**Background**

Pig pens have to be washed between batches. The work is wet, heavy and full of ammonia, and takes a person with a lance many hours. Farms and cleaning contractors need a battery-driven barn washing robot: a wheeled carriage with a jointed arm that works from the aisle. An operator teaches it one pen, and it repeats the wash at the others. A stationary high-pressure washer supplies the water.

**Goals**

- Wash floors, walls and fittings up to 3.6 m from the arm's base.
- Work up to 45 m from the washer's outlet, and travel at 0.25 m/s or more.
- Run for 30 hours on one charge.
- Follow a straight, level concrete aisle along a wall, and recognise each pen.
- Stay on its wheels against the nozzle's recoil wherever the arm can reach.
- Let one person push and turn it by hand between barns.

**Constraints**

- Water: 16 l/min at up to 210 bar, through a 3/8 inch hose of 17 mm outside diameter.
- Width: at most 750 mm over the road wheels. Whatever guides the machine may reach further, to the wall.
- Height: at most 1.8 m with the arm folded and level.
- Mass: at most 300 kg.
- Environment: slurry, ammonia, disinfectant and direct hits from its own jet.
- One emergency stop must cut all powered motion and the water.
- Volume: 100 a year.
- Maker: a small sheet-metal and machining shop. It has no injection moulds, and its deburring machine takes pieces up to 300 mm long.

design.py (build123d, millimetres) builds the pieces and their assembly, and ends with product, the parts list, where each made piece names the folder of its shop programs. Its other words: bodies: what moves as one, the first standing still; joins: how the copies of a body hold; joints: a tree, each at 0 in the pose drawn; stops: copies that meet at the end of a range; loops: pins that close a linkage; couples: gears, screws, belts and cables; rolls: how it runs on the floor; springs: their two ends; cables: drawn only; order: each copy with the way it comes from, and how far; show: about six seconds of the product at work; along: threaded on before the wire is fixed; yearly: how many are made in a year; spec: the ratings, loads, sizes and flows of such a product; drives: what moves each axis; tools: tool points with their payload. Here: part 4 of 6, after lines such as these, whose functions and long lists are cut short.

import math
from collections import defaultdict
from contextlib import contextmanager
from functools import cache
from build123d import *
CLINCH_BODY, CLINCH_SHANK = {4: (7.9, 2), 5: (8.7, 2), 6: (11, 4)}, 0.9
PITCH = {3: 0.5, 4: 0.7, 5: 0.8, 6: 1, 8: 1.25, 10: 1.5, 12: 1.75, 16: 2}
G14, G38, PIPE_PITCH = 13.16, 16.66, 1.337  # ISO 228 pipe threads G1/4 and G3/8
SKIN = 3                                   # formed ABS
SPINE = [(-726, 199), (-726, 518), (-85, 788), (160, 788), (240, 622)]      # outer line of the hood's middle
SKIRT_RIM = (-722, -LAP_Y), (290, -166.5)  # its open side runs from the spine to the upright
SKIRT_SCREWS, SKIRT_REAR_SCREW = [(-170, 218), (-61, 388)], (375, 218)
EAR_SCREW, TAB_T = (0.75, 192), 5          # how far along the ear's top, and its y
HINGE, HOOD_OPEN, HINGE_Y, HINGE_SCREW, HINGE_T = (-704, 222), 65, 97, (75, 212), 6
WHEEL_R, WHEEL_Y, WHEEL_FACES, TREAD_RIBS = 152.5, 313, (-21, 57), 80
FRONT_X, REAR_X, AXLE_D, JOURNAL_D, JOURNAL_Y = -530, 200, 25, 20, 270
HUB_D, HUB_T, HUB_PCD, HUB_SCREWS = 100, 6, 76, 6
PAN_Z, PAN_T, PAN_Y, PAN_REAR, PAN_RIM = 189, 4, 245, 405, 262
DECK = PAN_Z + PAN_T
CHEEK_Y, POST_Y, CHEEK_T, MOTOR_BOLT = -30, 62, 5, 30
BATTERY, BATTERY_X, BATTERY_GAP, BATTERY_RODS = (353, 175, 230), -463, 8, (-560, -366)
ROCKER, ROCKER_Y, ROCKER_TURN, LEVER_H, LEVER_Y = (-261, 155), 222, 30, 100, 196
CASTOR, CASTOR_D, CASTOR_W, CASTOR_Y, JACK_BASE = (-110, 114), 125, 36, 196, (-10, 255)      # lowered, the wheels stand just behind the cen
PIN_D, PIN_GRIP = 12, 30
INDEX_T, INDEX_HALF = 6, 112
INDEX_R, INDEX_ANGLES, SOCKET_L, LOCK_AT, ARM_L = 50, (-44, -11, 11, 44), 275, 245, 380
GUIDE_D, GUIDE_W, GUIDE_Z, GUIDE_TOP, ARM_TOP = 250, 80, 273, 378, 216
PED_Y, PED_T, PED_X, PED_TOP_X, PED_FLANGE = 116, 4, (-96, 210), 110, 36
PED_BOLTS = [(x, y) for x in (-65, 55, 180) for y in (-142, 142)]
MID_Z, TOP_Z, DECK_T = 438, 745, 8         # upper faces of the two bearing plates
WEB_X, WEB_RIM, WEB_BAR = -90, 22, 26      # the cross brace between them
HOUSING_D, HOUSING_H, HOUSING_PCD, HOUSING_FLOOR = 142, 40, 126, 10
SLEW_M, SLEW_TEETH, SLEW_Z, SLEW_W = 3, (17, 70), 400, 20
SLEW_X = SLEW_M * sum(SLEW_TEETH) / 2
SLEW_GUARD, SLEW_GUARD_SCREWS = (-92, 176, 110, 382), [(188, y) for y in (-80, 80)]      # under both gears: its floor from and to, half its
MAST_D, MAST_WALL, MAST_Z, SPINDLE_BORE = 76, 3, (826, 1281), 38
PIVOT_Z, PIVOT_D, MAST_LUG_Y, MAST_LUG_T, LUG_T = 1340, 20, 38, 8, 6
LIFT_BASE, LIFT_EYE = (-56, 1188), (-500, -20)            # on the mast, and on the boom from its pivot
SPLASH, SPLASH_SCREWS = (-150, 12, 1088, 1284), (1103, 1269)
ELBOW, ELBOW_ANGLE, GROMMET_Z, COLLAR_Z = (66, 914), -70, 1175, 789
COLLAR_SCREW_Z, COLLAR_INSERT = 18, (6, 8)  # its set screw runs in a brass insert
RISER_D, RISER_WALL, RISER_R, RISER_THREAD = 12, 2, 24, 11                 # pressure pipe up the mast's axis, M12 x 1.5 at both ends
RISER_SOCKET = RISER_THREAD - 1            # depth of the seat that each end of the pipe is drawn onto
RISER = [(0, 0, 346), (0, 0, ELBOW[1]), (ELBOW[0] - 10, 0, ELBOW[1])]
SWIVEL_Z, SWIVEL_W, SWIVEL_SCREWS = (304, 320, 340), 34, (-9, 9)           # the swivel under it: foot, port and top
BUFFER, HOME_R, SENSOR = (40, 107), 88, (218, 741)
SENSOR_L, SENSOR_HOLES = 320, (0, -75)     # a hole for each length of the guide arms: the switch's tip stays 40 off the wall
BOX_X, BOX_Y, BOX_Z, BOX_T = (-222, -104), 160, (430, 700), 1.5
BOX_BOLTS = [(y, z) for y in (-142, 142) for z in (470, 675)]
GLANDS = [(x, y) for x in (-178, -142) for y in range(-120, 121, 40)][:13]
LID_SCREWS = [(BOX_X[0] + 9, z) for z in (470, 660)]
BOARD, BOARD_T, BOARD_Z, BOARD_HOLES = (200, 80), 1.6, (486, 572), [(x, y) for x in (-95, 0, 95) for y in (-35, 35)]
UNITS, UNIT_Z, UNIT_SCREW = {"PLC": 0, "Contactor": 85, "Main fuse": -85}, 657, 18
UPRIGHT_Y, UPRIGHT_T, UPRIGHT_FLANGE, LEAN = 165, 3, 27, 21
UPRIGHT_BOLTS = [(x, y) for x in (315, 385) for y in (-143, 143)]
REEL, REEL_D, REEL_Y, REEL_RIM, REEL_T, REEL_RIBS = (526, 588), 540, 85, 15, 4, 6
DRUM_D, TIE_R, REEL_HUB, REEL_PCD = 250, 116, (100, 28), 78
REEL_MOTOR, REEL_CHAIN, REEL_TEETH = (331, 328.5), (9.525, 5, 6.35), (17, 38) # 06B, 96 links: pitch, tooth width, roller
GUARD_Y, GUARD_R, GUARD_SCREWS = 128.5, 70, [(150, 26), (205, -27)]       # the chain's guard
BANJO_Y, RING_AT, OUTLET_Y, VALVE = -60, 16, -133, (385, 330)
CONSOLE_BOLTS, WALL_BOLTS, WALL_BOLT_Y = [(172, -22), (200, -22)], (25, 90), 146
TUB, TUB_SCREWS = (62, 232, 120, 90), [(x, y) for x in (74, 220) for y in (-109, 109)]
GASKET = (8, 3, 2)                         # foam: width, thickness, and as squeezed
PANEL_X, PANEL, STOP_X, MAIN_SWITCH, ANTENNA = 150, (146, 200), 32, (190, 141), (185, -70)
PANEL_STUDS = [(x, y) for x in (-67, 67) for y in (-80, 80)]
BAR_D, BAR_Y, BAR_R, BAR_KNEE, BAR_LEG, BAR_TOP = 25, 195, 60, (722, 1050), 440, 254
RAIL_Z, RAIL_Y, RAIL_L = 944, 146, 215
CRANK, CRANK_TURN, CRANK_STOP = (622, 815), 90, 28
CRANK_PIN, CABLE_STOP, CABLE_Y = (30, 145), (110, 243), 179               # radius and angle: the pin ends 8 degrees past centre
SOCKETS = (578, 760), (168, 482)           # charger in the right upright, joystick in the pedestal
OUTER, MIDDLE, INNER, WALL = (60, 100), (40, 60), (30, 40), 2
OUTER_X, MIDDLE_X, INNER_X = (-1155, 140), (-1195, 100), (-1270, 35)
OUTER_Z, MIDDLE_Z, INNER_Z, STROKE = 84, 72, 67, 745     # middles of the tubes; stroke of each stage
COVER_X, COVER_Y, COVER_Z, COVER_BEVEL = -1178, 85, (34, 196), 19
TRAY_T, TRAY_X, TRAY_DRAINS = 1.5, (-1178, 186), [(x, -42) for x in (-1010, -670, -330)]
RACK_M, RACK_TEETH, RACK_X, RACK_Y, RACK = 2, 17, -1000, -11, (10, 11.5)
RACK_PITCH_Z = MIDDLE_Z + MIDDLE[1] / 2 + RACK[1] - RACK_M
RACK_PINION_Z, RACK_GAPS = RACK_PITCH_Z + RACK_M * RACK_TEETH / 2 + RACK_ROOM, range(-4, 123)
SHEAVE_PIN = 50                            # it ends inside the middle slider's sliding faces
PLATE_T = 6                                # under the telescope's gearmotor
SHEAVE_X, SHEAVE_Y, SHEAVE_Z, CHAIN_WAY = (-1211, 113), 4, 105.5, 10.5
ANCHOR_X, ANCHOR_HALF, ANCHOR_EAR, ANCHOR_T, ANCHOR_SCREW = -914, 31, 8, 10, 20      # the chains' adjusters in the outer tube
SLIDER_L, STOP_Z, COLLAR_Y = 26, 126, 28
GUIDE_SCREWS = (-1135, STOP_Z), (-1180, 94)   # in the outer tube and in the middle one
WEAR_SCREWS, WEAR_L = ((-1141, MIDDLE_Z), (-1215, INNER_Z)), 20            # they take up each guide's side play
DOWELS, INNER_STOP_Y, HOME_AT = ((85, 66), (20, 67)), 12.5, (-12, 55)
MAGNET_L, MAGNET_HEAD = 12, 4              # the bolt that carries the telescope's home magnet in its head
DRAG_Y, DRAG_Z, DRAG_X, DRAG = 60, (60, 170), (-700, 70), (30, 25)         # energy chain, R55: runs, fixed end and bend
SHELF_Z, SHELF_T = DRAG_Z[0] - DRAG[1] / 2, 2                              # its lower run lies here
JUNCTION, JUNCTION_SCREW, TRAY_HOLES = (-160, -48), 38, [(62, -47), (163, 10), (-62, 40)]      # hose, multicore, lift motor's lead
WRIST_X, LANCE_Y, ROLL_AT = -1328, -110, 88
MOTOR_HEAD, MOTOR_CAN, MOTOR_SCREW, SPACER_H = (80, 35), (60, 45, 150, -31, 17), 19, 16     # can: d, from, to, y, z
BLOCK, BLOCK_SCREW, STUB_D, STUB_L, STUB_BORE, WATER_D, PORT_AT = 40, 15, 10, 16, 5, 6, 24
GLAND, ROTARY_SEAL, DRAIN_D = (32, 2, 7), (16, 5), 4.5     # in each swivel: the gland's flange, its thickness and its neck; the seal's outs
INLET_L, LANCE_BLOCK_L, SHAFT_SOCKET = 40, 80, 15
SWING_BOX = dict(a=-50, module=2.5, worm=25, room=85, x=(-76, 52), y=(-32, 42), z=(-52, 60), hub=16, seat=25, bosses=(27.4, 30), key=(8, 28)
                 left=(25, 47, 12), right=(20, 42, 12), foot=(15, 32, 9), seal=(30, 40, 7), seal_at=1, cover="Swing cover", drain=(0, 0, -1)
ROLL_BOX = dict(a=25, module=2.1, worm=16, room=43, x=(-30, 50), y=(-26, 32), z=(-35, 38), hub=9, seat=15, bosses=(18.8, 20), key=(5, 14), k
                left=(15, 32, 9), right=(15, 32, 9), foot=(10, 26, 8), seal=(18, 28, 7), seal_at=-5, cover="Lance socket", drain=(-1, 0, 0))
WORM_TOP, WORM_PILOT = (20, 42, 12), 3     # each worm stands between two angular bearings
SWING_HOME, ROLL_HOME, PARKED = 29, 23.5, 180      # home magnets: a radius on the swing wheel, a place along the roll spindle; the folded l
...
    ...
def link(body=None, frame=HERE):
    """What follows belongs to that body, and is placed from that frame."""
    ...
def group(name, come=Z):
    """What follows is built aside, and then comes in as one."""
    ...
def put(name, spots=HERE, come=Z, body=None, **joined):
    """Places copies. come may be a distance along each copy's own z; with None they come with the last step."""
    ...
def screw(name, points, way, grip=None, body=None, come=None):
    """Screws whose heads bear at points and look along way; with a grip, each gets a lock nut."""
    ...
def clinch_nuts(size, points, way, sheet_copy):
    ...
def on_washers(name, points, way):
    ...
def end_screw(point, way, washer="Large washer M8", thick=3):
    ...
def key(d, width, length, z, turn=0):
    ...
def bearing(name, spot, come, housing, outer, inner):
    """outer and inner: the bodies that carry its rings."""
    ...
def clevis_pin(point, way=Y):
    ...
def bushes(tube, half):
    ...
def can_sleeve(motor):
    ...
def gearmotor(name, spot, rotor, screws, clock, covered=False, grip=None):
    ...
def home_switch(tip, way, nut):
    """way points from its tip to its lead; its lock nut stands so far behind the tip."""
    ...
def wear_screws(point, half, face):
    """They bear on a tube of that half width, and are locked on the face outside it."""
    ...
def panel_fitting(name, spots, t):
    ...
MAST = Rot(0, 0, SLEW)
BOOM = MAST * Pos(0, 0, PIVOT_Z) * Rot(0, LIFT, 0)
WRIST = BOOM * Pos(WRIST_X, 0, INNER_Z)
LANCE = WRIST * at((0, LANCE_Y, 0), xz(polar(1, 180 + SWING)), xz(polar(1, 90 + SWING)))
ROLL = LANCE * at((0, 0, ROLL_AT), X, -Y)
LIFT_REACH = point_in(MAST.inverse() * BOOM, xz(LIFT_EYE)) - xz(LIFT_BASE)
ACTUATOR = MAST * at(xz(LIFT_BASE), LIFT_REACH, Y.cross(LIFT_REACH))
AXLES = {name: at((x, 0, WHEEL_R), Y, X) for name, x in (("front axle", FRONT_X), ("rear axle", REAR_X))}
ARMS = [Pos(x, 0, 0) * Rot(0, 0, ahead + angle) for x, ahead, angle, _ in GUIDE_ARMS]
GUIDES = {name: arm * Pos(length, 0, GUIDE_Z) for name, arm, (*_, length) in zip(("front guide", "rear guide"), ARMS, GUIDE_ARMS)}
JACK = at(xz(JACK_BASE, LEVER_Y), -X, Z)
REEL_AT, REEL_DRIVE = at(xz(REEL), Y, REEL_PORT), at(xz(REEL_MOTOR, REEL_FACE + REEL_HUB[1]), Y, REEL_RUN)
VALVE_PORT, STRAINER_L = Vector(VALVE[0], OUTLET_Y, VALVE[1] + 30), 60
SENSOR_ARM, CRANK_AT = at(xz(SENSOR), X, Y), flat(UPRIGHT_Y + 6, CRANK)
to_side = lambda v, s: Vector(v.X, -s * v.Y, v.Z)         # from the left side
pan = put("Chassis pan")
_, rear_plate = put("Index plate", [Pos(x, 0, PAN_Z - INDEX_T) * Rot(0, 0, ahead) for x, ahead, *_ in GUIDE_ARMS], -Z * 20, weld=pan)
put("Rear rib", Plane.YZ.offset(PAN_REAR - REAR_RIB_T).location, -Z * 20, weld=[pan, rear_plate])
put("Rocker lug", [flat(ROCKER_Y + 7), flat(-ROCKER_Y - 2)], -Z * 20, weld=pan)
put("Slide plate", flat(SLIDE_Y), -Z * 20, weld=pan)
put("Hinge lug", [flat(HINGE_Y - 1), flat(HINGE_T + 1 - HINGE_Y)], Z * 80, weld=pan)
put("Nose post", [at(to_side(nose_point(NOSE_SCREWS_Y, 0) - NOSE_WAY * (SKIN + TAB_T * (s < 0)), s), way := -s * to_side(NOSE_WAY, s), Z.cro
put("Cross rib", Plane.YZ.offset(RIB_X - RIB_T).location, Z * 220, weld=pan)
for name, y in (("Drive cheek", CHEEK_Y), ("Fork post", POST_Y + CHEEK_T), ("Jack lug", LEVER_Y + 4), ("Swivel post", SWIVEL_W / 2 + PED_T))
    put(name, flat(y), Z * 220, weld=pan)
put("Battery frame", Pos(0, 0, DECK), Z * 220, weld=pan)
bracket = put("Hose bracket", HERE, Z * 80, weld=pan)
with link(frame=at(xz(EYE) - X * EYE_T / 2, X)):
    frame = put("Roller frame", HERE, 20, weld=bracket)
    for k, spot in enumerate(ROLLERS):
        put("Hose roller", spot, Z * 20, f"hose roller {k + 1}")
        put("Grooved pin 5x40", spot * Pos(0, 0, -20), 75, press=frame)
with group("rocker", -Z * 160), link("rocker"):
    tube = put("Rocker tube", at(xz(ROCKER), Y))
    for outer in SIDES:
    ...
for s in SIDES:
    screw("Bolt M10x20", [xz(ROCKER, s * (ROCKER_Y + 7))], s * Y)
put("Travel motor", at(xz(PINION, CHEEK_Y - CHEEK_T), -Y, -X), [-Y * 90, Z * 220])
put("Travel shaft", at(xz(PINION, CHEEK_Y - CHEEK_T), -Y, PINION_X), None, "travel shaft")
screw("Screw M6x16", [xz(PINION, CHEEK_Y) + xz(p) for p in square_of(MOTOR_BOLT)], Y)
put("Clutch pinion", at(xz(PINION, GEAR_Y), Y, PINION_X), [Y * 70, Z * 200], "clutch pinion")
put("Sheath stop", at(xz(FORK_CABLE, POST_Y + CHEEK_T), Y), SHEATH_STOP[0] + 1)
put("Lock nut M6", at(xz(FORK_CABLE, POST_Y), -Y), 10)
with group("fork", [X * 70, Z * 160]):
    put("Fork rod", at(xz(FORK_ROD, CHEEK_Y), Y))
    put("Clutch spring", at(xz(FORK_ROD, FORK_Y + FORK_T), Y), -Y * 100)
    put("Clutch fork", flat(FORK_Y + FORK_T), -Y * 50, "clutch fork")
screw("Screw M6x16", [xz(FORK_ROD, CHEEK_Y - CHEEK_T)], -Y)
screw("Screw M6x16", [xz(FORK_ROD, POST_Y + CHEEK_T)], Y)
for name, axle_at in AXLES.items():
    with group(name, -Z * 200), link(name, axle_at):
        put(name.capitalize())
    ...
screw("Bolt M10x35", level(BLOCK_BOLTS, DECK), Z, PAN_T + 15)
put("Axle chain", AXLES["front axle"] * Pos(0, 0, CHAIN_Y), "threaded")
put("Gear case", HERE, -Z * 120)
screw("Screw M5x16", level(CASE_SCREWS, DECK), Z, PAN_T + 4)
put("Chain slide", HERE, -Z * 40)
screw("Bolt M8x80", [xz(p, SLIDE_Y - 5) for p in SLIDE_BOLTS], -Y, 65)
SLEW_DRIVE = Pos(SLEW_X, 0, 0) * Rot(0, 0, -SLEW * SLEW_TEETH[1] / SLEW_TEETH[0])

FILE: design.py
with group("pedestal", Z * 260):
    middle = put("Middle plate", Pos(0, 0, MID_Z - DECK_T))
    walls = [put("Pedestal side left", HERE, -Y * 30, weld=middle), put("Pedestal side right", HERE, Y * 30, weld=middle)]
    web = put("Pedestal web", Plane.YZ.offset(WEB_X).location, -X * 30, weld=[middle, *walls])
    for wall, s in zip(walls, SIDES):
        clinch_nuts(6, [Vector(BOX_X[1] + PED_T, y, z) for y, z in BOX_BOLTS if y * s > 0], X, wall)
    top = put("Top plate", Pos(0, 0, TOP_Z - DECK_T), Z * 20, weld=[*walls, web])
    put("Sensor stub", at((PED_TOP_X, 0, SENSOR[1]), X), 20, weld=top)
    rings = []
    for name, z, come in (("6212", MID_Z, [Z * 6, X * 300]), ("6014", TOP_Z, Z * 20)):
        with group("housing " + name, come), link(frame=Pos(0, 0, z)):
            housing = put("Bearing housing")
            rings.append(bearing(name, Pos(0, 0, HOUSING_FLOOR), 35, housing, "frame", "mast"))
        screw("Bolt M8x20", level(circle_of(HOUSING_PCD, 4), z - DECK_T), -Z)
    put("Mast seal", Pos(0, 0, TOP_Z + HOUSING_H - 8), 12, press=housing)
    home_switch((0, HOME_R, SLEW_Z + SLEW_W + 2), Z, MID_Z - SLEW_Z - SLEW_W - 2)
    put("Hood buffer", [Pos(BUFFER[0], s * BUFFER[1], TOP_Z) for s in SIDES], 12)
    panel_fitting("Joystick socket", [at(xz(SOCKETS[1], -PED_Y - PED_T), -Y)], PED_T)
    put("Slew motor", Pos(SLEW_X, 0, MID_Z), [Z * 42, X * 200])
    put("Slew shaft", SLEW_DRIVE * Pos(0, 0, MID_Z), None, "slew pinion")
    screw("Bolt M8x20", level(SLEW_BOLTS, MID_Z - DECK_T), -Z)
    put("Mast cover", HERE, X * 330)
    on_washers("Button screw M6x12", level(circle_of(HOUSING_PCD, 4), SPINE[2][1]), Z)
    with group("mast", Z * 460), link("mast", MAST):
        tube = put("Mast tube")
        elbow_at = Pos(0, 0, ELBOW[1]) * Rot(0, 0, ELBOW_ANGLE)
        put("Mast riser", Rot(0, 0, ELBOW_ANGLE), [way_in(elbow_at, -X) * 24, -Z * 110], weld=tube)
        spindle = put("Mast spindle", HERE, -Z * 510, press=rings, weld=tube)
        put("Mast cap", Pos(0, 0, MAST_Z[1]), 10, weld=tube)
        for s in SIDES:
            put("Mast lug", flat(s * (MAST_LUG_Y + MAST_LUG_T / 2) + MAST_LUG_T / 2, (0, PIVOT_Z)), Y * s * 20, weld=tube)
        put("Lift lug", [flat(PIN_GRIP / 2), flat(LUG_T - PIN_GRIP / 2)], -X * 30, weld=tube)
        put("Mast elbow", elbow_at, way_in(elbow_at, X) * 20)
        put("Mast grommet", at((MAST_D / 2, 0, GROMMET_Z), X), 12, snap=tube)
        put("Rivet nut M6", [at((-MAST_D / 2, 0, z), -X) for z in SPLASH_SCREWS], 16, crimp=tube)
        put("Splash plate", Plane.YZ.offset(-MAST_D / 2 - 2).location, -X * 60)
        screw("Screw M6x12", [Vector(-MAST_D / 2 - 2, 0, z) for z in SPLASH_SCREWS], -X)
        with group("collar", -Z * 480), link(frame=Pos(0, 0, COLLAR_Z)):
            put("Insert M5x8", at((MAST_D / 2 + 1 + COLLAR_INSERT[1], 0, COLLAR_SCREW_Z), X), 12, press=put("Mast collar"))
        screw("Set screw M5x10", [Vector(MAST_D / 2 + 10, 0, COLLAR_Z + COLLAR_SCREW_Z)], X)
    with link("mast", MAST):
        key(GEAR_SEAT, *SLEW_KEY[:2], SLEW_KEY[2])
        with group("slew gear", -Z * 280):
            gear = put("Slew gear", Pos(0, 0, SLEW_Z))
            put("Home magnet", Pos(0, HOME_R, SLEW_Z + SLEW_W - 3), 8, glue=gear)
        put("Circlip 55", Pos(0, 0, SLEW_Z - 2.05), -60, snap=spindle)
    put("Mast swivel", HERE, -Z * 20)
    put("Swivel stem", MAST, None, "mast")
    put("Hose tail G3/8", at((SWIVEL_W / 2, 0, SWIVEL_Z[1]), X), 15)
    with link("slew pinion", SLEW_DRIVE):
        put("Slew pinion", Pos(0, 0, SLEW_Z), -220)
        end_screw((0, 0, SLEW_Z), -Z)
    put("Slew guard", HERE, [-Z * 2, X * 300])
    screw("Button screw M5x8", level(SLEW_GUARD_SCREWS, MID_Z - DECK_T - BOX_T), -Z)
screw("Bolt M8x20", level(PED_BOLTS, DECK + PED_T), Z)
for k, aside in enumerate((20, -70, 60)):      # their nuts come up past the rocker, the chain's slide and the axle
    put("Lock nut M8", [at(p, -Z) for p in level(PED_BOLTS[2 * k:2 * k + 2], PAN_Z)], [-Z * 13, X * aside, -Z * 140])
screw("Screw M5x10", [Vector(x, SWIVEL_W / 2 + PED_T, SWIVEL_Z[1]) for x in SWIVEL_SCREWS], Y)
put("Jack case", JACK, Z * 160, "jack case")
put("Jack rod", JACK * Pos(0, 0, JACK_BASE[0] - LEVER_PIN[0]), None, "jack rod")
clevis_pin(xz(JACK_BASE, LEVER_Y), -Y)
with link("rocker"):
    clevis_pin(xz(LEVER_PIN, LEVER_Y), -Y)

# ---------------------------------------------------------------- driver box and batteries
with group("driver box", -X * 140):
    box = put("Driver box")
    ends = [put("Box end", flat(s * (BOX_Y - BOX_T / 2) + BOX_T / 2), Y * s * 20, weld=box) for s in SIDES]
    for end, s in zip(ends, SIDES):
        clinch_nuts(5, [xz(p, s * (BOX_Y - BOX_T)) for p in LID_SCREWS], -s * Y, end)
    put("Standoff M3x8", [BOX_BACK.location * Pos(x, z + y) for z in BOARD_Z for x, y in BOARD_HOLES], -12, press=box)
    panel_fitting("Cable gland", [at(p, -Z) for p in level(GLANDS, BOX_Z[0])], BOX_T)
    for board in BOARD_AT:
        put("Drive board", board.location, 120)
        screw("Screw M3x6", [board.from_local_coords((x, y, BOARD_T)) for x, y in BOARD_HOLES], -X)
    for name, y in UNITS.items():
        put(name, BOX_BACK.location * Pos(-y, UNIT_Z, BOX_T), 120)
    screw("Screw M4x8", [BOX_BACK.from_local_coords(p) for p in UNIT_SCREWS], X)
screw("Screw M6x10", [BOX_BACK.from_local_coords((*p, BOX_T)) for p in BOX_BOLTS], -X)
with group("lid", -X * 30):
    lid = put("Box lid")
    put("Lid gasket", LID_FACE.offset(BOX_T).location, 25, glue=lid)
for s in SIDES:
    screw("Button screw M5x10", [xz(p, s * (BOX_Y + BOX_T)) for p in LID_SCREWS], s * Y)

BAR_Z = DECK + BATTERY[2]
post = lambda end, s, above=0: Vector(BATTERY_X + end * 145, s * (BATTERY_GAP + BATTERY[1] / 2 + 55), BAR_Z + above)
batteries = put("Battery", [Pos(BATTERY_X, s * (BATTERY_GAP + BATTERY[1] / 2), DECK) * Rot(0, 0, 90 - 90 * s) for s in SIDES], Z * 240)
put("Battery bar", Pos(0, 0, BAR_Z), 30)
put("Rod M8x260", [Pos(x, 0, BAR_Z + 15) for x in BATTERY_RODS], 265)
put("Lock nut M8", [at((x, 0, z), way) for z, way in ((PAN_Z, -Z), (BAR_Z + 5, Z)) for x in BATTERY_RODS], 14)
for battery, s in zip(batteries, SIDES):
    put("Post clamp", Pos(post(-1, s)), 25, clamp=battery)
    put("Battery fuse" if s < 0 else "Post clamp", Pos(post(1, s)) * Rot(0, 0, 180), 25, clamp=battery)

# ---------------------------------------------------------------- reel, console and handlebar
def reel_side(s):
    """A flange with its hub and bearing."""
    with link(frame=at((0, 0, s * REEL_Y), s * Z, X)):
        bearing("6005", Pos(0, 0, REEL_T + 3), -20, put("Reel hub", Pos(0, 0, REEL_T)), "reel", "frame")
        put("Reel flange", HERE, -20)


def upright_with_nuts(name, s):
    plate = put(name)
    put("Ear tab", at(to_side(EAR_POINT - EAR_WAY * SKIN, s), -to_side(EAR_WAY, s), to_side(EAR_IN, s)), Y * s * 20, weld=plate)
    clinch_nuts(6, [p + Y * s * (UPRIGHT_Y - UPRIGHT_T) for p in (BAR_FOOT, *(DESK.from_local_coords((x, 0, z)) for x, z in CONSOLE_BOLTS))], -s * Y, plate)
    clinch_nuts(6, [WALL_TOP - UP_LEG * down + Y * s * WALL_BOLT_Y - BACK * (2 + UPRIGHT_T) for down in WALL_BOLTS], -BACK, plate)
    for point, way in ((to_side(p, s), v) for p, v in flange_screws()):
        put("Tie mount", at(point - way * UPRIGHT_T, -way, Y), 10)
        screw("Button screw M5x8", [point], way)


with group("reel stand", [Z * 100, X * 400]):
    with group("reel"), link("reel", REEL_AT):
        reel_side(-1)
        put("Reel swivel", HERE, 20)
        screw("Screw M6x20", level(circle_of(REEL_PCD, 4), 6 - REEL_Y), Z)
        put("Hose elbow G3/8", at((29, 0, BANJO_Y), X, -Y), 15)
        with group("reel shaft", Z * 140), link("frame"):
            bar = put("Reel shaft")
            for s in SIDES:
                put("Backing ring", at((0, 0, BANJO_Y + s * (RING_AT + 1.45)), s * Z), -Z * 130, snap=bar)
            put("Reel O-ring", [Pos(0, 0, BANJO_Y + s * RING_AT) for s in SIDES], "opened")      # stretched over the shaft
            screw("Set screw M12x8", [Z * (UPRIGHT_T - UPRIGHT_Y + 14)], -Z, come=24)
        put("Reel drum", HERE, 260)
        put("Hose coil", HERE, 260)
        with group("right flange", Z * 90):
            reel_side(1)
            on_washers("Screw M6x12", level(circle_of(REEL_PCD, 4), REEL_Y), -Z)
            put("Reel sprocket", Pos(0, 0, REEL_FACE + REEL_HUB[1]), 10)
            screw("Button screw M6x12", level(circle_of(REEL_PCD, 4), REEL_FACE + REEL_HUB[1] + REEL_CHAIN[1]), Z)
        put("Rod M8x200", [Pos(*p, 100) for p in circle_of(2 * TIE_R, 4)], 205)
        put("Lock nut M8", [at(p, s * Z) for s in SIDES for p in level(circle_of(2 * TIE_R, 4), s * REEL_FACE)], 14)
        put("Hose tail G1/4", at((12.5, 0, OUTLET_Y), X), 12, "frame")
    with group("left upright", -Y * 100):
        upright_with_nuts("Upright left", -1)
        put("Water valve", Pos(VALVE[0], UPRIGHT_T - UPRIGHT_Y, VALVE[1]), Y * 50)
        screw("Screw M5x10", [Vector(VALVE[0], -UPRIGHT_Y, VALVE[1] + z) for z in (-18, 18)], -Y)
        put("Strainer", Pos(VALVE_PORT), 14)
        put("Hose tail G3/8", Pos(VALVE_PORT + Z * STRAINER_L), 14)
        put("Hose elbow G3/8", at(VALVE_PORT - Z * 60, -Z, Y), 14)
    with group("right upright", Y * 100):
        upright_with_nuts("Upright right", 1)
        gearmotor("Gearmotor", at(xz(REEL_MOTOR, UPRIGHT_Y), Y, -X), "reel motor", "Screw M5x45", 180 - X.get_angle(REEL_RUN), grip=MOTOR_HEAD[1] + UPRIGHT_T)
        with link("reel motor", REEL_DRIVE):
            put("Motor sprocket", HERE, -30)
            screw("Set screw M5x6", [Vector(-12, 0, 30)], -X, come=[-X * 24, -Z * 80])
        panel_fitting("Charger socket", [at(xz(SOCKETS[0], UPRIGHT_Y), Y)], UPRIGHT_T)
        crank_stop, = screw("Screw M6x12", [xz(STOP_SCREW, UPRIGHT_Y)], Y, UPRIGHT_T)
        put("Cable adjuster", at(xz(ADJUSTER, UPRIGHT_Y), Y), 14)
        put("Lock nut M6", at(xz(ADJUSTER, UPRIGHT_Y - UPRIGHT_T), -Y), 10)
        with group("clutch lever", Y * 20), link("clutch lever"):
            crank = put("Clutch crank", CRANK_AT)
            put("Cable anchor", at(xz(polar(*CRANK_PIN, CRANK), UPRIGHT_Y + 6), Y), 8)
            lever = put("Clutch lever", Pos(xz(CRANK, UPRIGHT_Y)), Y * 10, weld=crank)
            put("Lever grip", at(xz(CRANK, UPRIGHT_Y) + CLUTCH_LEVER[2], UP_LEG), 100, press=lever)
        put("Disc spring", at(xz(CRANK, UPRIGHT_Y), Y), Z * 60)
        put("Shoulder screw", at(xz(CRANK, UPRIGHT_Y + 6), Y), 20)
        put("Lock nut M6", at(xz(CRANK, UPRIGHT_Y - UPRIGHT_T), -Y), 10)
    for s in SIDES:
        screw("Bolt M12x16", [xz(REEL, s * UPRIGHT_Y)], s * Y)
    put("Reel chain", REEL_DRIVE * Pos(0, 0, REEL_CHAIN[1] / 2), "threaded")
    with group("chain guard", GUARD_AT.x_dir * 480), link(frame=GUARD_AT.location):
        clinch_nuts(5, level(GUARD_SCREWS, 0), -Z, put("Chain guard"))
    put("Guard spacer", [GUARD_AT.location * Pos(*p, BOX_T) for p in GUARD_SCREWS], -X * 170)
    screw("Screw M5x40", [GUARD_AT.from_local_coords((*p, UPRIGHT_Y - GUARD_Y)) for p in GUARD_SCREWS], Y)
    with group("guard rail", -BACK * 30):
        put("Guard rail")
        put("Thin nut M8", [at(RAIL_ROOT + Y * s * RAIL_Y, -BACK) for s in SIDES], BACK * 25)
    put("Thin nut M8", [at(RAIL_ROOT + Y * s * RAIL_Y + BACK * UPRIGHT_T, BACK) for s in SIDES], [BACK * 16, UP_LEG * 120])
    with group("handlebar", UP_LEG * 520):
        bar = put("Handlebar")
        for clip, s in zip(put("Handlebar clip", [BAR_CLIP_AT(s) for s in SIDES], -320, weld=bar), SIDES):
            clinch_nuts(6, [p + Y * s * (UPRIGHT_Y + 3) for p in CLIP_SCREWS], s * Y, clip)
    for s in SIDES:
        screw("Screw M6x10", [p + Y * s * (UPRIGHT_Y - UPRIGHT_T) for p in CLIP_SCREWS], -s * Y, come=[-Y * s * 50, UP_LEG * 160])
        put("Handlebar spacer", at(BAR_FOOT + Y * s * UPRIGHT_Y, s * Y, UP_LEG), -UP_LEG * 48)
        screw("Button screw M6x50", [BAR_FOOT + Y * s * (BAR_Y + BAR_D / 2)], s * Y)
    with group("console", UP_LEG * 160), link(frame=DESK.location):
        box = put("Console box")
        front = put("Console box front", Plane.YZ.offset(TUB[0]).location, -X * 20, weld=box)
        put("Console box rear", Plane.YZ.offset(TUB[1] - BOX_T).location, X * 20, weld=box)
        for spot, wall in zip(TUB_GROMMETS, (front, box)):
            put("Small grommet", at(*spot), 8, snap=wall)
        for name, spot in (("Antenna", ANTENNA), ("Cable gland", TUB_GLAND)):
            panel_fitting(name, [at(TUB_FLOOR.from_local_coords(spot), -Z)], BOX_T)
        put("Box spacer", [TUB_FLOOR.location * Pos(*p, BOX_T) for p in TUB_SCREWS], 95)
        with group("desk", Z * 120):
            put("Console gasket", Pos(0, 0, -2 - GASKET[1]), -Z * 120, glue=put("Console top"))
            put("Touch panel", Pos(PANEL_X, 0, 0), 50)
            put("Nut M4", [at((PANEL_X + x, y, -2), -Z) for x, y in PANEL_STUDS], 50)
            put("Stop button", Pos(STOP_X, 0, 0), 20)
            put("Stop contacts", Pos(STOP_X, 0, -2), -30)
            put("Main switch", Pos(*MAIN_SWITCH, 0), 50)
            put("Panel nut", at((*MAIN_SWITCH, -2), -Z), 50)
        put("Sealing washer", [Pos(*p) for p in TUB_SCREWS], 10)
        screw("Screw M5x100", level(TUB_SCREWS, 1), Z, TUB[3] + 3)
    for s in SIDES:
        screw("Button screw M6x10", [DESK.from_local_coords((x, s * (UPRIGHT_Y + 2), z)) for x, z in CONSOLE_BOLTS], s * Y)
        screw("Button screw M6x10", [WALL_TOP - UP_LEG * down + Y * s * WALL_BOLT_Y for down in WALL_BOLTS], BACK)
for point in level(UPRIGHT_BOLTS, DECK + UPRIGHT_T):
    screw("Bolt M8x20", [point], Z, PAN_T + UPRIGHT_T, come=[Z * 22, -Y * point.Y / 2, X * 500])

# ---------------------------------------------------------------- covers, wheels and guide arms
with group("hood", [Z * 290, -X * 1100]), link("hood"):
    spine = put("Hood spine")
    put("Hood bracket", HERE, X * 40, glue=spine)
    screw("Button screw M5x12", [Vector(SPINE[0][0], s * HINGE_SCREW[0], HINGE_SCREW[1]) for s in SIDES], -X, SKIN + 3)
    put("Hood shell left", HERE, -Y * 30, glue=spine)
    put("Hood shell right", HERE, Y * 30, glue=spine)
for s in SIDES:
    put("Shoulder screw", at(xz(HINGE, s * (HINGE_Y + 5)), s * Y), [Y * s * 18, X * 14, Y * s * 160])
with group("sensor arm", X * 10), link(frame=SENSOR_ARM):
    arm = put("Sensor arm")
    put("Small grommet", at((40, -10, 10), -Y), 8, snap=arm)
    put("Tube sleeve 17", Pos(0, 0, 1.5), X * (min(SENSOR_HOLES) - 30))
    put("Marker sensor", at((SENSOR_L, 0, 10), X, Y), 30, glue=arm)
screw("Bolt M8x35", [xz(SENSOR) + X * 20], X)
for s, name, spot in ((-1, "Skirt left", SKIRT_AT), (1, "Skirt right", Location((SKIRT_RIM[0][0], -SKIRT_RIM[0][1], 0), (0, 0, -SKIRT_YAW)))):
    put("Skirt spacer", at(xz(SKIRT_REAR_SCREW, s * PAN_Y), s * Y), 20)
    put(name, spot, Y * s * 160)
    for k, (point, way) in enumerate(skirt_screws()):
        put("Skirt sleeve", at(to_side(point - way * SKIN, s), to_side(way, s)), 8)
        screw("Button screw M5x16" if k == 2 else "Button screw M5x10", [to_side(point, s)], to_side(way, s))

for name, axle_at in AXLES.items():
    with link(name, axle_at):
        for s in SIDES:
            key(JOURNAL_D, *WHEEL_KEY[:2], s * WHEEL_KEY[2])
            with link(frame=at((0, 0, s * WHEEL_Y), s * Z, X)):
                with group(f"{name} wheel {s + 3 >> 1}", Z * 60):
                    put("Road rim")
                    put("Road tyre", HERE, None)
                    put("Wheel hub", HERE, 110)
                    screw("Screw M6x16", level(circle_of(HUB_PCD, HUB_SCREWS, 30), HUB_T), Z)
                end_screw((0, 0, HUB_T), Z)

for arm_at, (name, wheel_at) in zip(ARMS, GUIDES.items()):
    with link(frame=arm_at):
        with group(name + " socket", X * 120):
            put("Guide socket", Pos(0, 0, PAN_Z))
            put("Tube sleeve 26", Pos(INDEX_R, 0, PAN_Z + WALL), -X * 85)
            put("Tube sleeve 26", Pos(0, 0, PAN_Z + WALL), -X * 35)
        screw("Bolt M10x50", [Vector(0, 0, PAN_Z - INDEX_T)], -Z, 36)
        screw("Bolt M8x45", [Vector(INDEX_R, 0, PAN_Z - INDEX_T)], -Z, 36)
    with group(name, way_in(arm_at, X) * 220), link(frame=wheel_at * Pos(0, 0, ARM_TOP - GUIDE_Z)):
        put("Guide arm")
        put("Tube sleeve 21", Pos(0, 0, WALL - 25), X * 35)
        put("Guide spindle", HERE, 20)
        screw("Bolt M10x40", [-Z * 25], -Z)
        put("Guide rim", Pos(0, 0, GUIDE_Z - ARM_TOP), 160, name)
        put("Guide tyre", Pos(0, 0, GUIDE_Z - ARM_TOP), None, name)
        end_screw((0, 0, GUIDE_TOP - ARM_TOP), Z, "Guide washer", 2)
    screw("Bolt M8x40", [point_in(arm_at, (LOCK_AT, 0, PAN_Z))], -Z, 30)

# ---------------------------------------------------------------- boom, telescope and wrist
def worm_gear(name, box, still, turns, bearings, shaft_group, clock):
    """Fills a worm housing; shaft_group puts the output shaft together. The worm is wound in past the wheel."""
    (y0, y1), (z0, z1), a, hub = box["y"], box["z"], box["a"], box["hub"]
    output = at((0, 0, 0), -Y, clock)
    bearing(bearings[2], Pos(a, 0, z0 + 10), 110, name + " housing-1", still, name.lower() + " worm")
    bearing(bearings[0], at((0, hub, 0), Y), -Y * 70, name + " housing-1", still, turns)
    with group(name.lower() + " shaft", -Y * 100), link(turns):
        bar = shaft_group(output)
        with group(name.lower() + " cover", Y * 100):
            cover = put(box["cover"], at((0, y0, 0), -Y, X), body=still)
            bearing(bearings[1], output * Pos(0, 0, hub), Y * 20, cover, still, turns)
            put(name + " seal", at((0, y0, 0), -Y) * Pos(0, 0, box["seal_at"]), 50, still, press=cover)
        with link(frame=output):
            for turn in box["keys"]:
                key(box["seat"], *box["key"], 0, turn)
            wheel = put(name + " wheel", HERE, -80)
            if box is SWING_BOX:
                put("Home magnet", Pos(SWING_MAGNET), -8, glue=wheel)
            else:
                put("Small magnet", at((-box["seat"] / 2 + 0.2, 0, -ROLL_HOME), X), -8, glue=bar)
    screw(f"Screw M{box['screw'][0]}x16", [xz(p, y0 - 8) for p in circle_of(box["screw"][1], 4)], -Y)
    with link(turns, output):
        put(f"Circlip {box['right'][0]}", Pos(0, 0, -hub - box["right"][2] - 1.15), -40, snap=bar)
    put("Swivel gland", at((0, y1, 0), Y), 25)
    put(name + " worm", Pos(a, 0, 0), 110, name.lower() + " worm")


def worm_drive(name, box, motor, can):
    top = Pos(box["a"], 0, box["z"][1])
    with group(name + " spacer", Z * 25), link(frame=top):
        bearing("7004", Pos(0, 0, -WORM_PILOT), -20, put("Motor spacer"), now["body"], name + " worm")
    gearmotor(motor, top * Pos(0, 0, SPACER_H) * Rot(0, 0, can), name + " worm", "Screw M5x60", -can, covered=True)


def swing_shaft(output):
    bar = put("Swing shaft", output)
    with link(frame=WRIST.inverse() * LANCE):
        face = at((0, 0, ROLL_AT - ROLL_BOX["y"][1]), -Z, Y)
        put("Swivel seal", face * Pos(0, 0, GLAND[2]), -20, press=put("Lance block", face, -Y * 20, weld=bar))
    return bar


def roll_spindle(output):
    bar = put("Roll spindle", output)
    put("Lance pipe", ROLL.inverse() * LANCE, 50, weld=bar)
    return bar

with group("boom", Z * 120), link("boom", BOOM):
    tube = put("Outer tube")
    put("Boom tray", HERE, -Z * 30, weld=tube)
    put("Clinch nut M4", [at(point - way * 2.5, -way) for point, way in cover_screws()], 5, press="Boom tray-1")
    with group("saddle", -Z * 20):
        saddle = put("Lift saddle", Pos(LIFT_EYE[0], 0, SADDLE_Z), weld=tube)
        put("Rod lug", [flat(PIN_GRIP / 2), flat(LUG_T - PIN_GRIP / 2)], -Z * 20, weld=saddle)
    put("Home tab", Plane.YZ.offset(OUTER_X[1]).location, X * 70, weld=tube)
    lugs = put("Boom lug", [flat(OUTER[0] / 2 + LUG_T), flat(-OUTER[0] / 2)], -Z * 70, weld=tube)
    with link(frame=at((0, 0, 0), Y)):
        bushes(put("Pivot boss", HERE, 90, weld=lugs), OUTER[0] / 2 + LUG_T)
    put("Motor plate", flat(-OUTER[0] / 2, (RACK_X, RACK_PINION_Z)), -Y * 70, weld=tube)
    with group("chain shelf", Z * 110):
        clinch_nuts(4, level(DRAG_FOOT, SHELF_Z - SHELF_T), -Z, put("Chain shelf", Pos(0, 0, SHELF_Z - SHELF_T), weld=tube))
    put("Tray grommet", [Pos(*p, COVER_Z[0]) for p in TRAY_HOLES[1:]], -15, snap="Boom tray-1")
    put("Tray union", at((*TRAY_HOLES[0], COVER_Z[0] - TRAY_T), -Z), 60)
    put("Thin nut M16", Pos(*TRAY_HOLES[0], COVER_Z[0]), 110)
    put("Junction box", Pos(*JUNCTION, COVER_Z[0]), 110)
    put("Chain end", Pos(DRAG_X[0], DRAG_Y, SHELF_Z), 110)
    screw("Button screw M4x8", level(DRAG_FOOT, SHELF_Z + 3), Z)
    screw("Screw M4x8", level(JUNCTION_SCREWS, COVER_Z[0] - TRAY_T), -Z)
    with group("middle stage", -X * 1340), link("middle"):
        middle = put("Middle tube")
        put("Rack", Pos(RACK_X, RACK_Y, RACK_PITCH_Z), 20, weld=middle)      # by short stitches on both sides; the tube is straightened after
        put("Outer guide", HERE, -X * 90, "boom")
        with group("middle slider", X * 40):
            slider = put("Middle slider")
            put("Slider magnet", at((MIDDLE_X[1] + SLIDER_L, *HOME_AT), X), MAGNET_L + 2)
            put("Sheave", at((SHEAVE_X[1], SHEAVE_Y, SHEAVE_Z), Y), X * 30, "rear sheave")
            put("Grooved pin 6x50", at((SHEAVE_X[1], -SHEAVE_PIN / 2, SHEAVE_Z), Y), 60, press=slider)
        put("Grooved pin 6x40", at(xz(DOWELS[0], -MIDDLE[0] / 2), Y), 45, press=slider)
        with group("inner stage", -X * 1300), link("inner"):
            inner = put("Inner tube")
            put("Wrist plate", Plane.YZ.offset(INNER_X[0] - 6).location, -X * 10, weld=inner)
            put("Chain lug", flat(SHEAVE_Y + 2), Z * 20, weld=inner)
            put("Swing housing", Pos(WRIST_X, 0, INNER_Z), -X * 20)
            screw("Screw M6x16", [Vector(INNER_X[0], y, INNER_Z + z) for y, z in WRIST_SCREWS], X)
            with link("middle"):
                guide = put("Middle guide", HERE, X * 1300)
                put("Sheave", at((SHEAVE_X[0], SHEAVE_Y, SHEAVE_Z), Y), Z * 40, "front sheave")
                put("Grooved pin 6x50", at((SHEAVE_X[0], -SHEAVE_PIN / 2, SHEAVE_Z), Y), -60, press=guide)
            slider = put("Inner slider", HERE, X * 40)
            put("Grooved pin 6x30", at(xz(DOWELS[1], -INNER[0] / 2), Y), 40, press=slider)
        for s in SIDES:
            screw("Button screw M4x10", [xz(GUIDE_SCREWS[1], s * MIDDLE[0] / 2)], s * Y)
        wear_screws(WEAR_SCREWS[1], INNER[0] / 2, COLLAR_Y)
        inner_stop, = screw("Screw M4x8", [Vector(*INNER_STOP, MIDDLE_TOP)], Z)
    rear_stop, front_stop, _ = screw("Screw M5x70", [xz(p, OUTER[0] / 2) for p in CROSS_BOLTS], Y, OUTER[0])
    wear_screws(WEAR_SCREWS[0], MIDDLE[0] / 2, OUTER[0] / 2)
    with group("chain anchor", [-Y * 2.5, Z * 40]), link(frame=Pos(ANCHOR_X, 0, ANCHOR_Z)):
        put("Chain anchor", Pos(0, 0, -ANCHOR_T / 2))
        for s in SIDES:
            with group(f"chain bolt {s + 3 >> 1}", X * s * 30):
                put("Chain bolt", at((s * (ANCHOR_HALF + 4), SHEAVE_Y, 0), s * X, Z))
                put("Thin nut M5", at((s * ANCHOR_HALF, SHEAVE_Y, 0), s * X), -30)
            put("Lock nut M5", at((s * (ANCHOR_HALF - ANCHOR_EAR), SHEAVE_Y, 0), -s * X), [-X * s * 17, Z * 20])
    screw("Button screw M5x10", [xz(p, OUTER[0] / 2) for p in ANCHOR_SCREWS], Y)
    home_switch((HOME_TIP, *HOME_AT), X, OUTER_X[1] + TAB_T - HOME_TIP)
    with link("rack pinion", at((RACK_X, RACK_Y - RACK[0] / 2 - 12, RACK_PINION_Z), Y, -Z)):
        put("Rack pinion", HERE, -X * 60)
    gearmotor("Slow gearmotor", at((RACK_X, -OUTER[0] / 2 - PLATE_T, RACK_PINION_Z), -Y, -X), "rack pinion", "Screw M5x40", 90)
    screw("Set screw M5x6", [Vector(RACK_X, RACK_Y - RACK[0] / 2 - 6, RACK_PINION_Z + 12)], Z, body="rack pinion")
    with link("inner"):
        put("Energy chain", Pos(INNER_X[0], DRAG_Y, DRAG_Z[1]), [X * 5, Z * 60])
        screw("Screw M4x12", [Vector(INNER_X[0] - 6, y, z) for y, z in DRAG_SCREWS], -X)
    with group("boom cover", [X * 30, Z * 200]):
        cover = put("Boom cover")
        put("Tail cap", HERE, X * 120, weld=cover)
        put("Clinch nut M4", [at(point - way * 2, -way) for point, way in cover_screws(1)], 5, press=cover)
    put("Boom side left", HERE, -Y * 40)
    put("Boom side right", HERE, Y * 40)
    for point, way in cover_screws(1):
        screw("Button screw M4x5", [point], way)
    for point, way in cover_screws():
        screw("Button screw M4x8", [point], way)

with link("mast", MAST * at((0, 0, PIVOT_Z), Y)):
    put("Pivot pin", HERE, 100)
    for s in SIDES:
        end_screw((0, 0, s * (MAST_LUG_Y + MAST_LUG_T)), s * Z)
with group("lift actuator", way_in(ACTUATOR, -X) * 150), link("lift case", ACTUATOR):
    case = put("Lift case")
    put("Lift rod", Pos(0, 0, LIFT_REACH.length), None, "lift rod")
    with link(frame=LIFT_MOTOR):
        can_sleeve(case)
        put("Gear cap", HERE, 50, glue=case)
with link("mast", MAST):
    clevis_pin(xz(LIFT_BASE), -Y)
with link("boom", BOOM):
    clevis_pin(xz(LIFT_EYE), -Y)

with link("inner", WRIST):
    worm_gear("Swing", SWING_BOX, "inner", "lance", ("6004", "6005", "7002"), swing_shaft, X)
    home_switch((SWING_HOME, SWING_BOX["worm"] / 2 + 2, 0), Y, SWING_BOX["y"][1] - SWING_BOX["worm"] / 2 - 2)
    with link(frame=at((0, SWING_BOX["y"][1], 0), Y, Z)):
        with group("inlet block", Z * 25):
            put("Swivel seal", Pos(0, 0, GLAND[2]), -20, press=put("Inlet block"))
        screw("Screw M5x50", level(square_of(BLOCK_SCREW), INLET_L), Z)
        put("Hose elbow G1/4", at((BLOCK / 2, 0, PORT_AT), X, Y), 12)
    worm_drive("swing", SWING_BOX, "Slow gearmotor", 0)
    screw("Set screw M8x8", [xz(GREASE_PLUG, SWING_BOX["y"][0] + 0.5)], -Y)

with group("lance", way_in(LANCE) * 30), link("lance", ROLL):
    put("Roll housing")
    worm_gear("Roll", ROLL_BOX, "lance", "nozzle", ("6002", "7002", "7000"), roll_spindle, Z)      # the angular bearing takes the water's 1650 N on the stub
    home_switch((0, ROLL_HOME, -ROLL_BOX["seat"] / 2 - 2), -Z, -ROLL_BOX["z"][0] - ROLL_BOX["seat"] / 2 - 2)
    worm_drive("roll", ROLL_BOX, "Gearmotor", 90)
    with link(frame=ROLL.inverse() * LANCE):
        put("Lance tube", HERE, 1000)
        screw("Button screw M5x6", [Vector(0, -19.5, ROLL_AT - ROLL_BOX["y"][0] + SOCKET_SCREW)], -Y)
        put("Lance bush", Pos(0, 0, LANCE_TO), 90)
        put("Washer M3", at((0, -LANCE_D / 2, LANCE_TO - 10), -Y), 5)
        screw("Screw M3x8", [Vector(0, -LANCE_D / 2 - 0.5, LANCE_TO - 10)], -Y)
        put("Thin nut M14", Pos(0, 0, PIPE_TO - 19), 24, "nozzle")
        with link("nozzle", Pos(0, 0, Y_AT)):
            put("Nozzle holder", HERE, 20)
            put("Rotary nozzle", NOZZLE_AT[0], 14)
            put("Fan nozzle", NOZZLE_AT[1], 14)
with link("lance", LANCE):
    screw("Screw M5x90", level(square_of(BLOCK_SCREW), ROLL_AT - ROLL_BOX["y"][1] - LANCE_BLOCK_L), -Z)


# ================================================================ what the pieces are
def made(material, finish, names, **more):
    return {name: {"folder": name.lower().replace(" ", "_"), "material": material, "finish": finish, **more} for name in names.split(", ")}


def bought(what, finish, grams, *threads, **more):
    return {"bought": what, "finish": finish, "grams": grams, **({"threads": list(threads)} if threads else {}), **more}


def thread(d, start, way, length, pitch=None, male=False):
    return {"male": male, "d": d, "pitch": pitch or PITCH.get(d, PIPE_PITCH), "from": numbers(Vector(start)), "to": numbers(Vector(start) + way * length)}


def pair(first, second, what, finishes, grams, threads=((), ())):
    """The two parts of one bought unit."""
    return {name: bought(what, *each, *tapped_holes) for name, *each, tapped_holes in zip((first, second), finishes, grams, threads)}


# These clamp less than their diameter, and so stretch too little to stay tight by themselves, or they hold ABS, which liquid thread locker would crack.
PATCHED = {"Bolt": "M10x20 M12x16", "Screw": "M3x6 M4x8 M5x10 M6x10 M6x12 M6x16", "Button screw": "M4x5 M4x8 M4x10 M5x6 M5x8 M5x10 M5x16 M6x10 M6x12 M8x16"}


def standard(name):
    kinds = {"Bolt": "ISO4017", "Screw": "ISO4762", "Button screw": "ISO7380", "Set screw": "ISO4026", "Lock nut": "ISO7040", "Thin nut": "ISO4035", "Nut": "ISO4032",
             "Washer": "ISO7089", "Rod": "ROD"}
    kind, size = name.rsplit(" ", 1)[0], name.split()[-1]
    if kind == "Key":
        return {"bought": f"DIN 6885 A parallel key {size}", "material": STAINLESS, "finish": BRIGHT}
    if kind == "Grooved pin":
        return {"bought": f"ISO 8740 grooved pin {size}", "material": STAINLESS, "finish": BRIGHT}
    if size in PATCHED.get(kind, "").split():
        return {"bought": f"{kinds[kind]} {size} with nylon patch DIN 267-28", "finish": BRIGHT}
    if kind in kinds:
        return {"bought": f"{kinds[kind]} {size}", "finish": BRIGHT}
    return {"bought": "BEARING " + name.split()[1]}


STAINLESS, ALUMINIUM, ACETAL, BRIGHT = "stainless steel 304", "aluminium 6061-T6", "acetal (POM)", "stainless steel"
RED, DARK, BLACK, RUBBER, GREY, AMBER = "#c23648", "#343b44 plastic", "#1d1f22 plastic", "black rubber", "grey plastic", "#a39a72 plastic"
unit_threads = lambda half: [thread(4, (s * half, 0, 0), Z, 8) for s in SIDES]
stud = lambda d, length, pitch=None: thread(d, (0, 0, 0), -Z, length, pitch, True)

pieces = {
    **made(STAINLESS, BRIGHT, "Chassis pan, Cross rib, Rear rib, Index plate, Rocker lug, Slide plate, Hinge lug, Nose post, Drive cheek, Fork post, Jack lug, Hose bracket, Roller frame, Battery frame, Battery bar, "
           "Rocker tube, Rocker lever, Rocker arm, Rocker pin, Clevis pin, Fork rod, Clutch spring, Clutch crank, Clutch lever, "
           "Guide socket, Guide arm, Guide spindle, Sensor arm, Sensor stub, Middle plate, Top plate, Pedestal side left, Pedestal side right, Pedestal web, Slew guard, Swivel post, Driver box, Box end, Box lid, "
           "Mast spindle, Mast tube, Mast cap, Mast lug, Lift lug, Splash plate, Pivot pin, Hood bracket, "
           "Upright left, Upright right, Ear tab, Chain guard, Console top, Console box, Console box front, Console box rear, Handlebar, Handlebar clip, Reel shaft, Reel sprocket, "
           "Outer tube, Boom tray, Boom cover, Tail cap, Chain shelf, Lift saddle, Rod lug, Home tab, Chain anchor, Chain lug, Boom lug, Pivot boss, Motor plate, Middle tube, Rack, Inner tube, Wrist plate, "
           "Swing shaft, Lance block, Inlet block, Roll spindle"),
    **made(STAINLESS, BRIGHT, "Guard rail", threads=[thread(8, end, -BACK, 24, male=True) for end in (GUARD_RAIL[0], GUARD_RAIL[-1])]),
    **made(STAINLESS, BRIGHT, "Lance pipe", threads=[thread(PIPE_D, (0, 0, PIPE_TO), -Z, PIPE_THREAD, 1.5, True)]),
    **made(STAINLESS, BRIGHT, "Mast riser", threads=[thread(RISER_D, end, way, RISER_THREAD, 1.5, True) for end, way in ((RISER[0], Z), (RISER[2], -X))]),
    **made(STAINLESS, RED + " paint", "Boom side left, Boom side right"),
    **made("stainless steel 1.4462", BRIGHT, "Front axle, Rear axle"),
    **made("brass C360", "brass", "Reel swivel"),
    **made("phosphor bronze", "bronze", "Swivel gland"),
    **made("alloy steel 42CrMo4", "zinc steel", "Axle gear, Clutch pinion, Slew gear, Slew pinion, Rack pinion"),
    **made(ALUMINIUM, "aluminium", "Wheel hub, Bearing housing, Reel hub, Swing housing, Roll housing, Swing cover, Lance socket, Motor spacer, Lance tube"),
    **made(ACETAL, BLACK, "Clutch fork, Chain slide, Mast collar, Outer guide, Middle guide, Middle slider, Inner slider"),
    **made(ACETAL, "#d5d6d2 plastic", "Transport wheel, Hose roller, Lance bush"),
    **made("ABS", RED + " plastic", "Hood shell left, Hood shell right"),
    **made("ABS", DARK, "Hood spine, Mast cover, Skirt left, Skirt right"),
    **made("ABS", BLACK, "Reel flange"),
    **made("PVC", BLACK, "Reel drum"),
    **made("PA12", AMBER, "Gear cap, Can sleeve"),
    **made("PA12", BLACK, "Gear case"),
    **made("FR4", "green", "Drive board"),
    **pair("Gearmotor", "Gearmotor shaft", "worm gear motor 24 V 100 W 60:1, 12 Nm at 45 rpm, IP67, with Hall sensors", ("zinc steel", "steel"), (1600, 65)),
    **pair("Slow gearmotor", "Slow gearmotor shaft", "worm gear motor 24 V 100 W 100:1, 20 Nm at 27 rpm, IP67, with Hall sensors", ("zinc steel", "steel"), (1600, 65)),
    **pair("Travel motor", "Travel shaft", "worm gear motor 24 V 200 W 60:1, 27 Nm at 50 rpm, with Hall sensors", ("black paint", "steel"), (4800, 330),
           ([thread(6, p, Z, 14) for p in level(square_of(MOTOR_BOLT), 0)], ())),
    **pair("Slew motor", "Slew shaft", "double worm gear motor 24 V 120 W 360:1, 66 Nm at 8 rpm, with Hall sensors", ("black paint", "steel"), (5200, 200),
           ([thread(8, (x - SLEW_X, y, 0), Z, 14) for x, y in SLEW_BOLTS], [thread(8, (0, 0, SLEW_Z - MID_Z + 0.5), Z, 15)])),
    **pair("Lift case", "Lift rod", "linear actuator 24 V 240 W, 10 kN at 10 mm/s, stroke 240, short build, self-locking, IP67, with potentiometer, end switches and PTFE-lined bronze bushes in both eyes", (BRIGHT, BRIGHT), (3800, 1150)),
    **pair("Jack case", "Jack rod", "linear actuator 24 V 80 W, 5 kN at 4 mm/s, stroke 50, self-locking, with end switches", ("black paint", BRIGHT), (1300, 300)),
    **pair("Swing wheel", "Swing worm", "worm reducer set 7.5:1, centres 50, module 2.5", ("bronze", "steel"), (850, 330)),
    **pair("Roll wheel", "Roll worm", "worm reducer set 4:1, centres 25, module 2.1", ("bronze", "steel"), (100, 130)),
    **pair("Mast swivel", "Swivel stem", "high-pressure elbow swivel G3/8 to M12 x 1.5, 350 bar, with ball bearing", ("brass", BRIGHT), (290, 45),
           ([thread(G38, (SWIVEL_W / 2, 0, SWIVEL_Z[1]), -X, 11), *(thread(5, (x, SWIVEL_W / 2, SWIVEL_Z[1]), -Y, 7) for x in SWIVEL_SCREWS)],
            [thread(RISER_D, (0, 0, RISER[0][2] + RISER_SOCKET), -Z, RISER_SOCKET, 1.5)])),
    **pair("Pillow block", "Block insert", "pillow block bearing UCP205, stainless", (BRIGHT, "steel"), (620, 180), ((), [thread(6, (0, 18.5, 20), -Y, 6)])),
    **pair("Bearing 6212 outer", "Bearing 6212 inner", "ball bearing 6212-2RS, 60 x 110 x 22", ("steel", "steel"), (520, 260)),
    **pair("Bearing 6014 outer", "Bearing 6014 inner", "ball bearing 6014-2RS, 70 x 110 x 20", ("steel", "steel"), (390, 210)),
    **pair("Bearing 6005 outer", "Bearing 6005 inner", "ball bearing 6005-2RS, 25 x 47 x 12", ("steel", "steel"), (52, 28)),
    **pair("Bearing 7000 outer", "Bearing 7000 inner", "angular contact ball bearing 7000-2RS, 10 x 26 x 8", ("steel", "steel"), (12, 7)),
    **pair("Bearing 7002 outer", "Bearing 7002 inner", "angular contact ball bearing 7002-2RS, 15 x 32 x 9", ("steel", "steel"), (19, 11)),
    **pair("Bearing 6004 outer", "Bearing 6004 inner", "ball bearing 6004-2RS, 20 x 42 x 12", ("steel", "steel"), (45, 24)),
    **pair("Bearing 6002 outer", "Bearing 6002 inner", "ball bearing 6002-2RS, 15 x 32 x 9", ("steel", "steel"), (19, 11)),
    **pair("Bearing 7004 outer", "Bearing 7004 inner", "angular contact ball bearing 7004-2RS, 20 x 42 x 12", ("steel", "steel"), (44, 24)),
    **pair("Road rim", "Road tyre", "wheel 305 x 78, ribbed rubber tread on a polyamide rim", (BLACK, RUBBER), (1300, 1200),
           ([thread(6, p, -Z, 12) for p in level(circle_of(HUB_PCD, HUB_SCREWS, 30), 0)], ())),
    **pair("Guide rim", "Guide tyre", "wheel 3.00-4, foamed tyre, plain bore 20", (BLACK, "#2b3138 rubber"), (300, 700)),
    "Axle sprocket": bought("sprocket 08B-1, 13 teeth, bore 25 with keyway", "steel", 190, thread(6, (0, 20, 16), -Y, 7.5)),
    "Motor sprocket": bought("plate sprocket 06B-1, 17 teeth, on a weld-in hub, bore 12 with keyway", "steel", 180, thread(5, (-13, 0, 30), X, 7)),
    "Axle chain": bought("roller chain 08B-1, zinc-nickel plated steel, 18 kN, 128 links", "zinc steel", 1130),
    "Sheave": bought("idler sprocket for roller chain 25, 11 teeth, with a bronze bush of 6", "zinc steel", 13),
    "Chain bolt": bought("chain anchor bolt M5 for roller chain 25", BRIGHT, 6, stud(5, 28)),
    "Wear screw": bought("nylon set screw M8 x 20", "#d5d6d2 plastic", 1, stud(8, WEAR_L), material="PA6"),
    "Reel chain": bought("roller chain 06B-1, stainless, 96 links", BRIGHT, 375),
    "Energy chain": bought("energy chain 30 x 25, R55, polyamide, with opening crossbars", BLACK, 1000, *(thread(4, (0, 0, z - DRAG_Z[1]), X, 10) for _, z in DRAG_SCREWS)),
    "Tie mount": bought("cable tie mount with a brass thread M5", BLACK, 3, thread(5, (0, 0, 0), Z, 6), material="PA6"),
    "Chain end": bought("end bracket of the energy chain", BLACK, 20),
    "Battery": bought("lead battery 12 V 115 Ah, sealed", "#44474b plastic", 32000),
    "Post clamp": bought("battery post clamp with insulating cover", BLACK, 60),
    "Battery fuse": bought("battery post clamp with an 80 A terminal fuse and insulating cover", "red plastic", 110),
    "PLC": bought("PLC 24 V, 32 inputs, 20 outputs of which 16 PWM, with radio", GREY, 380, *unit_threads(UNIT_SCREW)),
    "Contactor": bought("contactor 24 V DC 80 A", GREY, 350, *unit_threads(UNIT_SCREW)),
    "Main fuse": bought("fuse block of three ways, 60 A, 15 A and 5 A, with a minus bar of 100 A on M5 studs", BLACK, 140, *unit_threads(UNIT_SCREW)),
    "Junction box": bought("junction box IP67 with terminals", GREY, 160, *unit_threads(JUNCTION_SCREW)),
    "Touch panel": bought("touch panel 7 inch 24 V 8 W, IP66", "#3c4147 plastic", 800, *(thread(4, p, -Z, 10, male=True) for p in level(PANEL_STUDS, 0))),
    **pair("Stop button", "Stop contacts", "emergency stop button 22 mm, two break contacts in a housing", ("red plastic", GREY), (40, 110), ([stud(22, 14, 1.5)], [thread(22, (0, 0, 0), -Z, 14, 1.5)])),
    "Main switch": bought("rotary switch 22 mm, 24 V 10 A, IP66", BLACK, 50, stud(22, 14, 1.5)),
    "Panel nut": bought("panel nut M22 x 1.5", BLACK, 4, thread(22, (0, 0, 0), Z, 5, 1.5)),
    "Antenna": bought("GSM antenna, stud M16", BLACK, 70, stud(16, 12, 1.5)),
    "Joystick socket": bought("panel socket M16, 8 poles, with cap", BLACK, 25, stud(16, 14, 1.5)),
    "Charger socket": bought("panel socket M16, 2 poles 16 A, with cap", BLACK, 30, stud(16, 14, 1.5)),
    "Home switch": bought("magnetic proximity switch M8, 24 V, IP67", BRIGHT, 15, thread(8, (0, 0, 0), Z, 35, male=True)),
    "Marker sensor": bought("magnetic marker switch 24 V, 50 mm range", BLACK, 60),
    "Home magnet": {"bought": "MAGNET 6x3"},
    "Slider magnet": bought("hexagon bolt M6 x 12 with a magnet in its head", BRIGHT, 5, stud(6, MAGNET_L)),
    "Insert M5x8": {"bought": "INSERT M5x8", "finish": "brass"},
    "Small magnet": {"bought": "MAGNET 4x2"},
    "Thin nut M14": {"bought": "ISO4035 M14x1.5", "finish": BRIGHT},
    **{f"Clinch nut M{d}": bought(f"self-clinching nut M{d}, type SP, hardened A286 stainless, for stainless sheet", BRIGHT, grams, thread(d, (0, 0, height), -Z, height + CLINCH_SHANK))
       for (d, (_, height)), grams in zip(CLINCH_BODY.items(), (0.7, 0.8, 2.4))},
    "Standoff M3x8": bought("self-clinching standoff M3 x 8, type SO4, hardened stainless, for stainless sheet", BRIGHT, 0.4, thread(3, (0, 0, 8), -Z, 8)),
    "Rivet nut M6": bought("blind rivet nut M6, flush head, as set", BRIGHT, 4, thread(6, (0, 0, 0), -Z, 14), material=STAINLESS, set=True),
    "Cable gland": {"bought": "GLAND M16", "finish": GREY},
    "Thin nut M16": {"bought": "ISO4035 M16x1.5", "finish": BRIGHT},
    "Water valve": bought("solenoid valve G3/8, 250 bar, 24 V 12 W, normally closed", "brass", 900,
                          *(thread(G38, (0, UPRIGHT_Y - UPRIGHT_T + OUTLET_Y, s * 30), -s * Z, 11) for s in SIDES), *(thread(5, (0, 0, z), Y, 10) for z in (-18, 18))),
    "Strainer": bought("in-line strainer G3/8, 250 bar", "brass", 220, stud(G38, 10), thread(G38, (0, 0, STRAINER_L), -Z, 11)),
    "Hose tail G3/8": bought("crimp hose tail with swivel nut, on a double nipple G3/8, 350 bar", BRIGHT, 90, stud(G38, 10)),
    "Hose tail G1/4": bought("crimp hose tail with swivel nut, on a double nipple G1/4, 350 bar", BRIGHT, 60, stud(G14, 6.5)),
    "Hose elbow G3/8": bought("crimp hose tail 90 degrees with swivel nut, on a double nipple G3/8, 350 bar", BRIGHT, 115, stud(G38, 10)),
    "Hose elbow G1/4": bought("crimp hose tail 90 degrees, long drop, with swivel nut, on a double nipple G1/4, 350 bar", BRIGHT, 95, stud(G14, 8)),
    "Tray union": bought("bulkhead union M16 x 1.5 with a swivel nut and crimp tail at each end, 350 bar", BRIGHT, 125, stud(16, 14, 1.5)),
    "Mast elbow": bought("elbow M12 x 1.5 with a swivel nut and crimp tail, 350 bar", BRIGHT, 170, thread(RISER_D, (ELBOW_MOUTH, 0, 0), X, RISER_SOCKET, 1.5), material=STAINLESS),
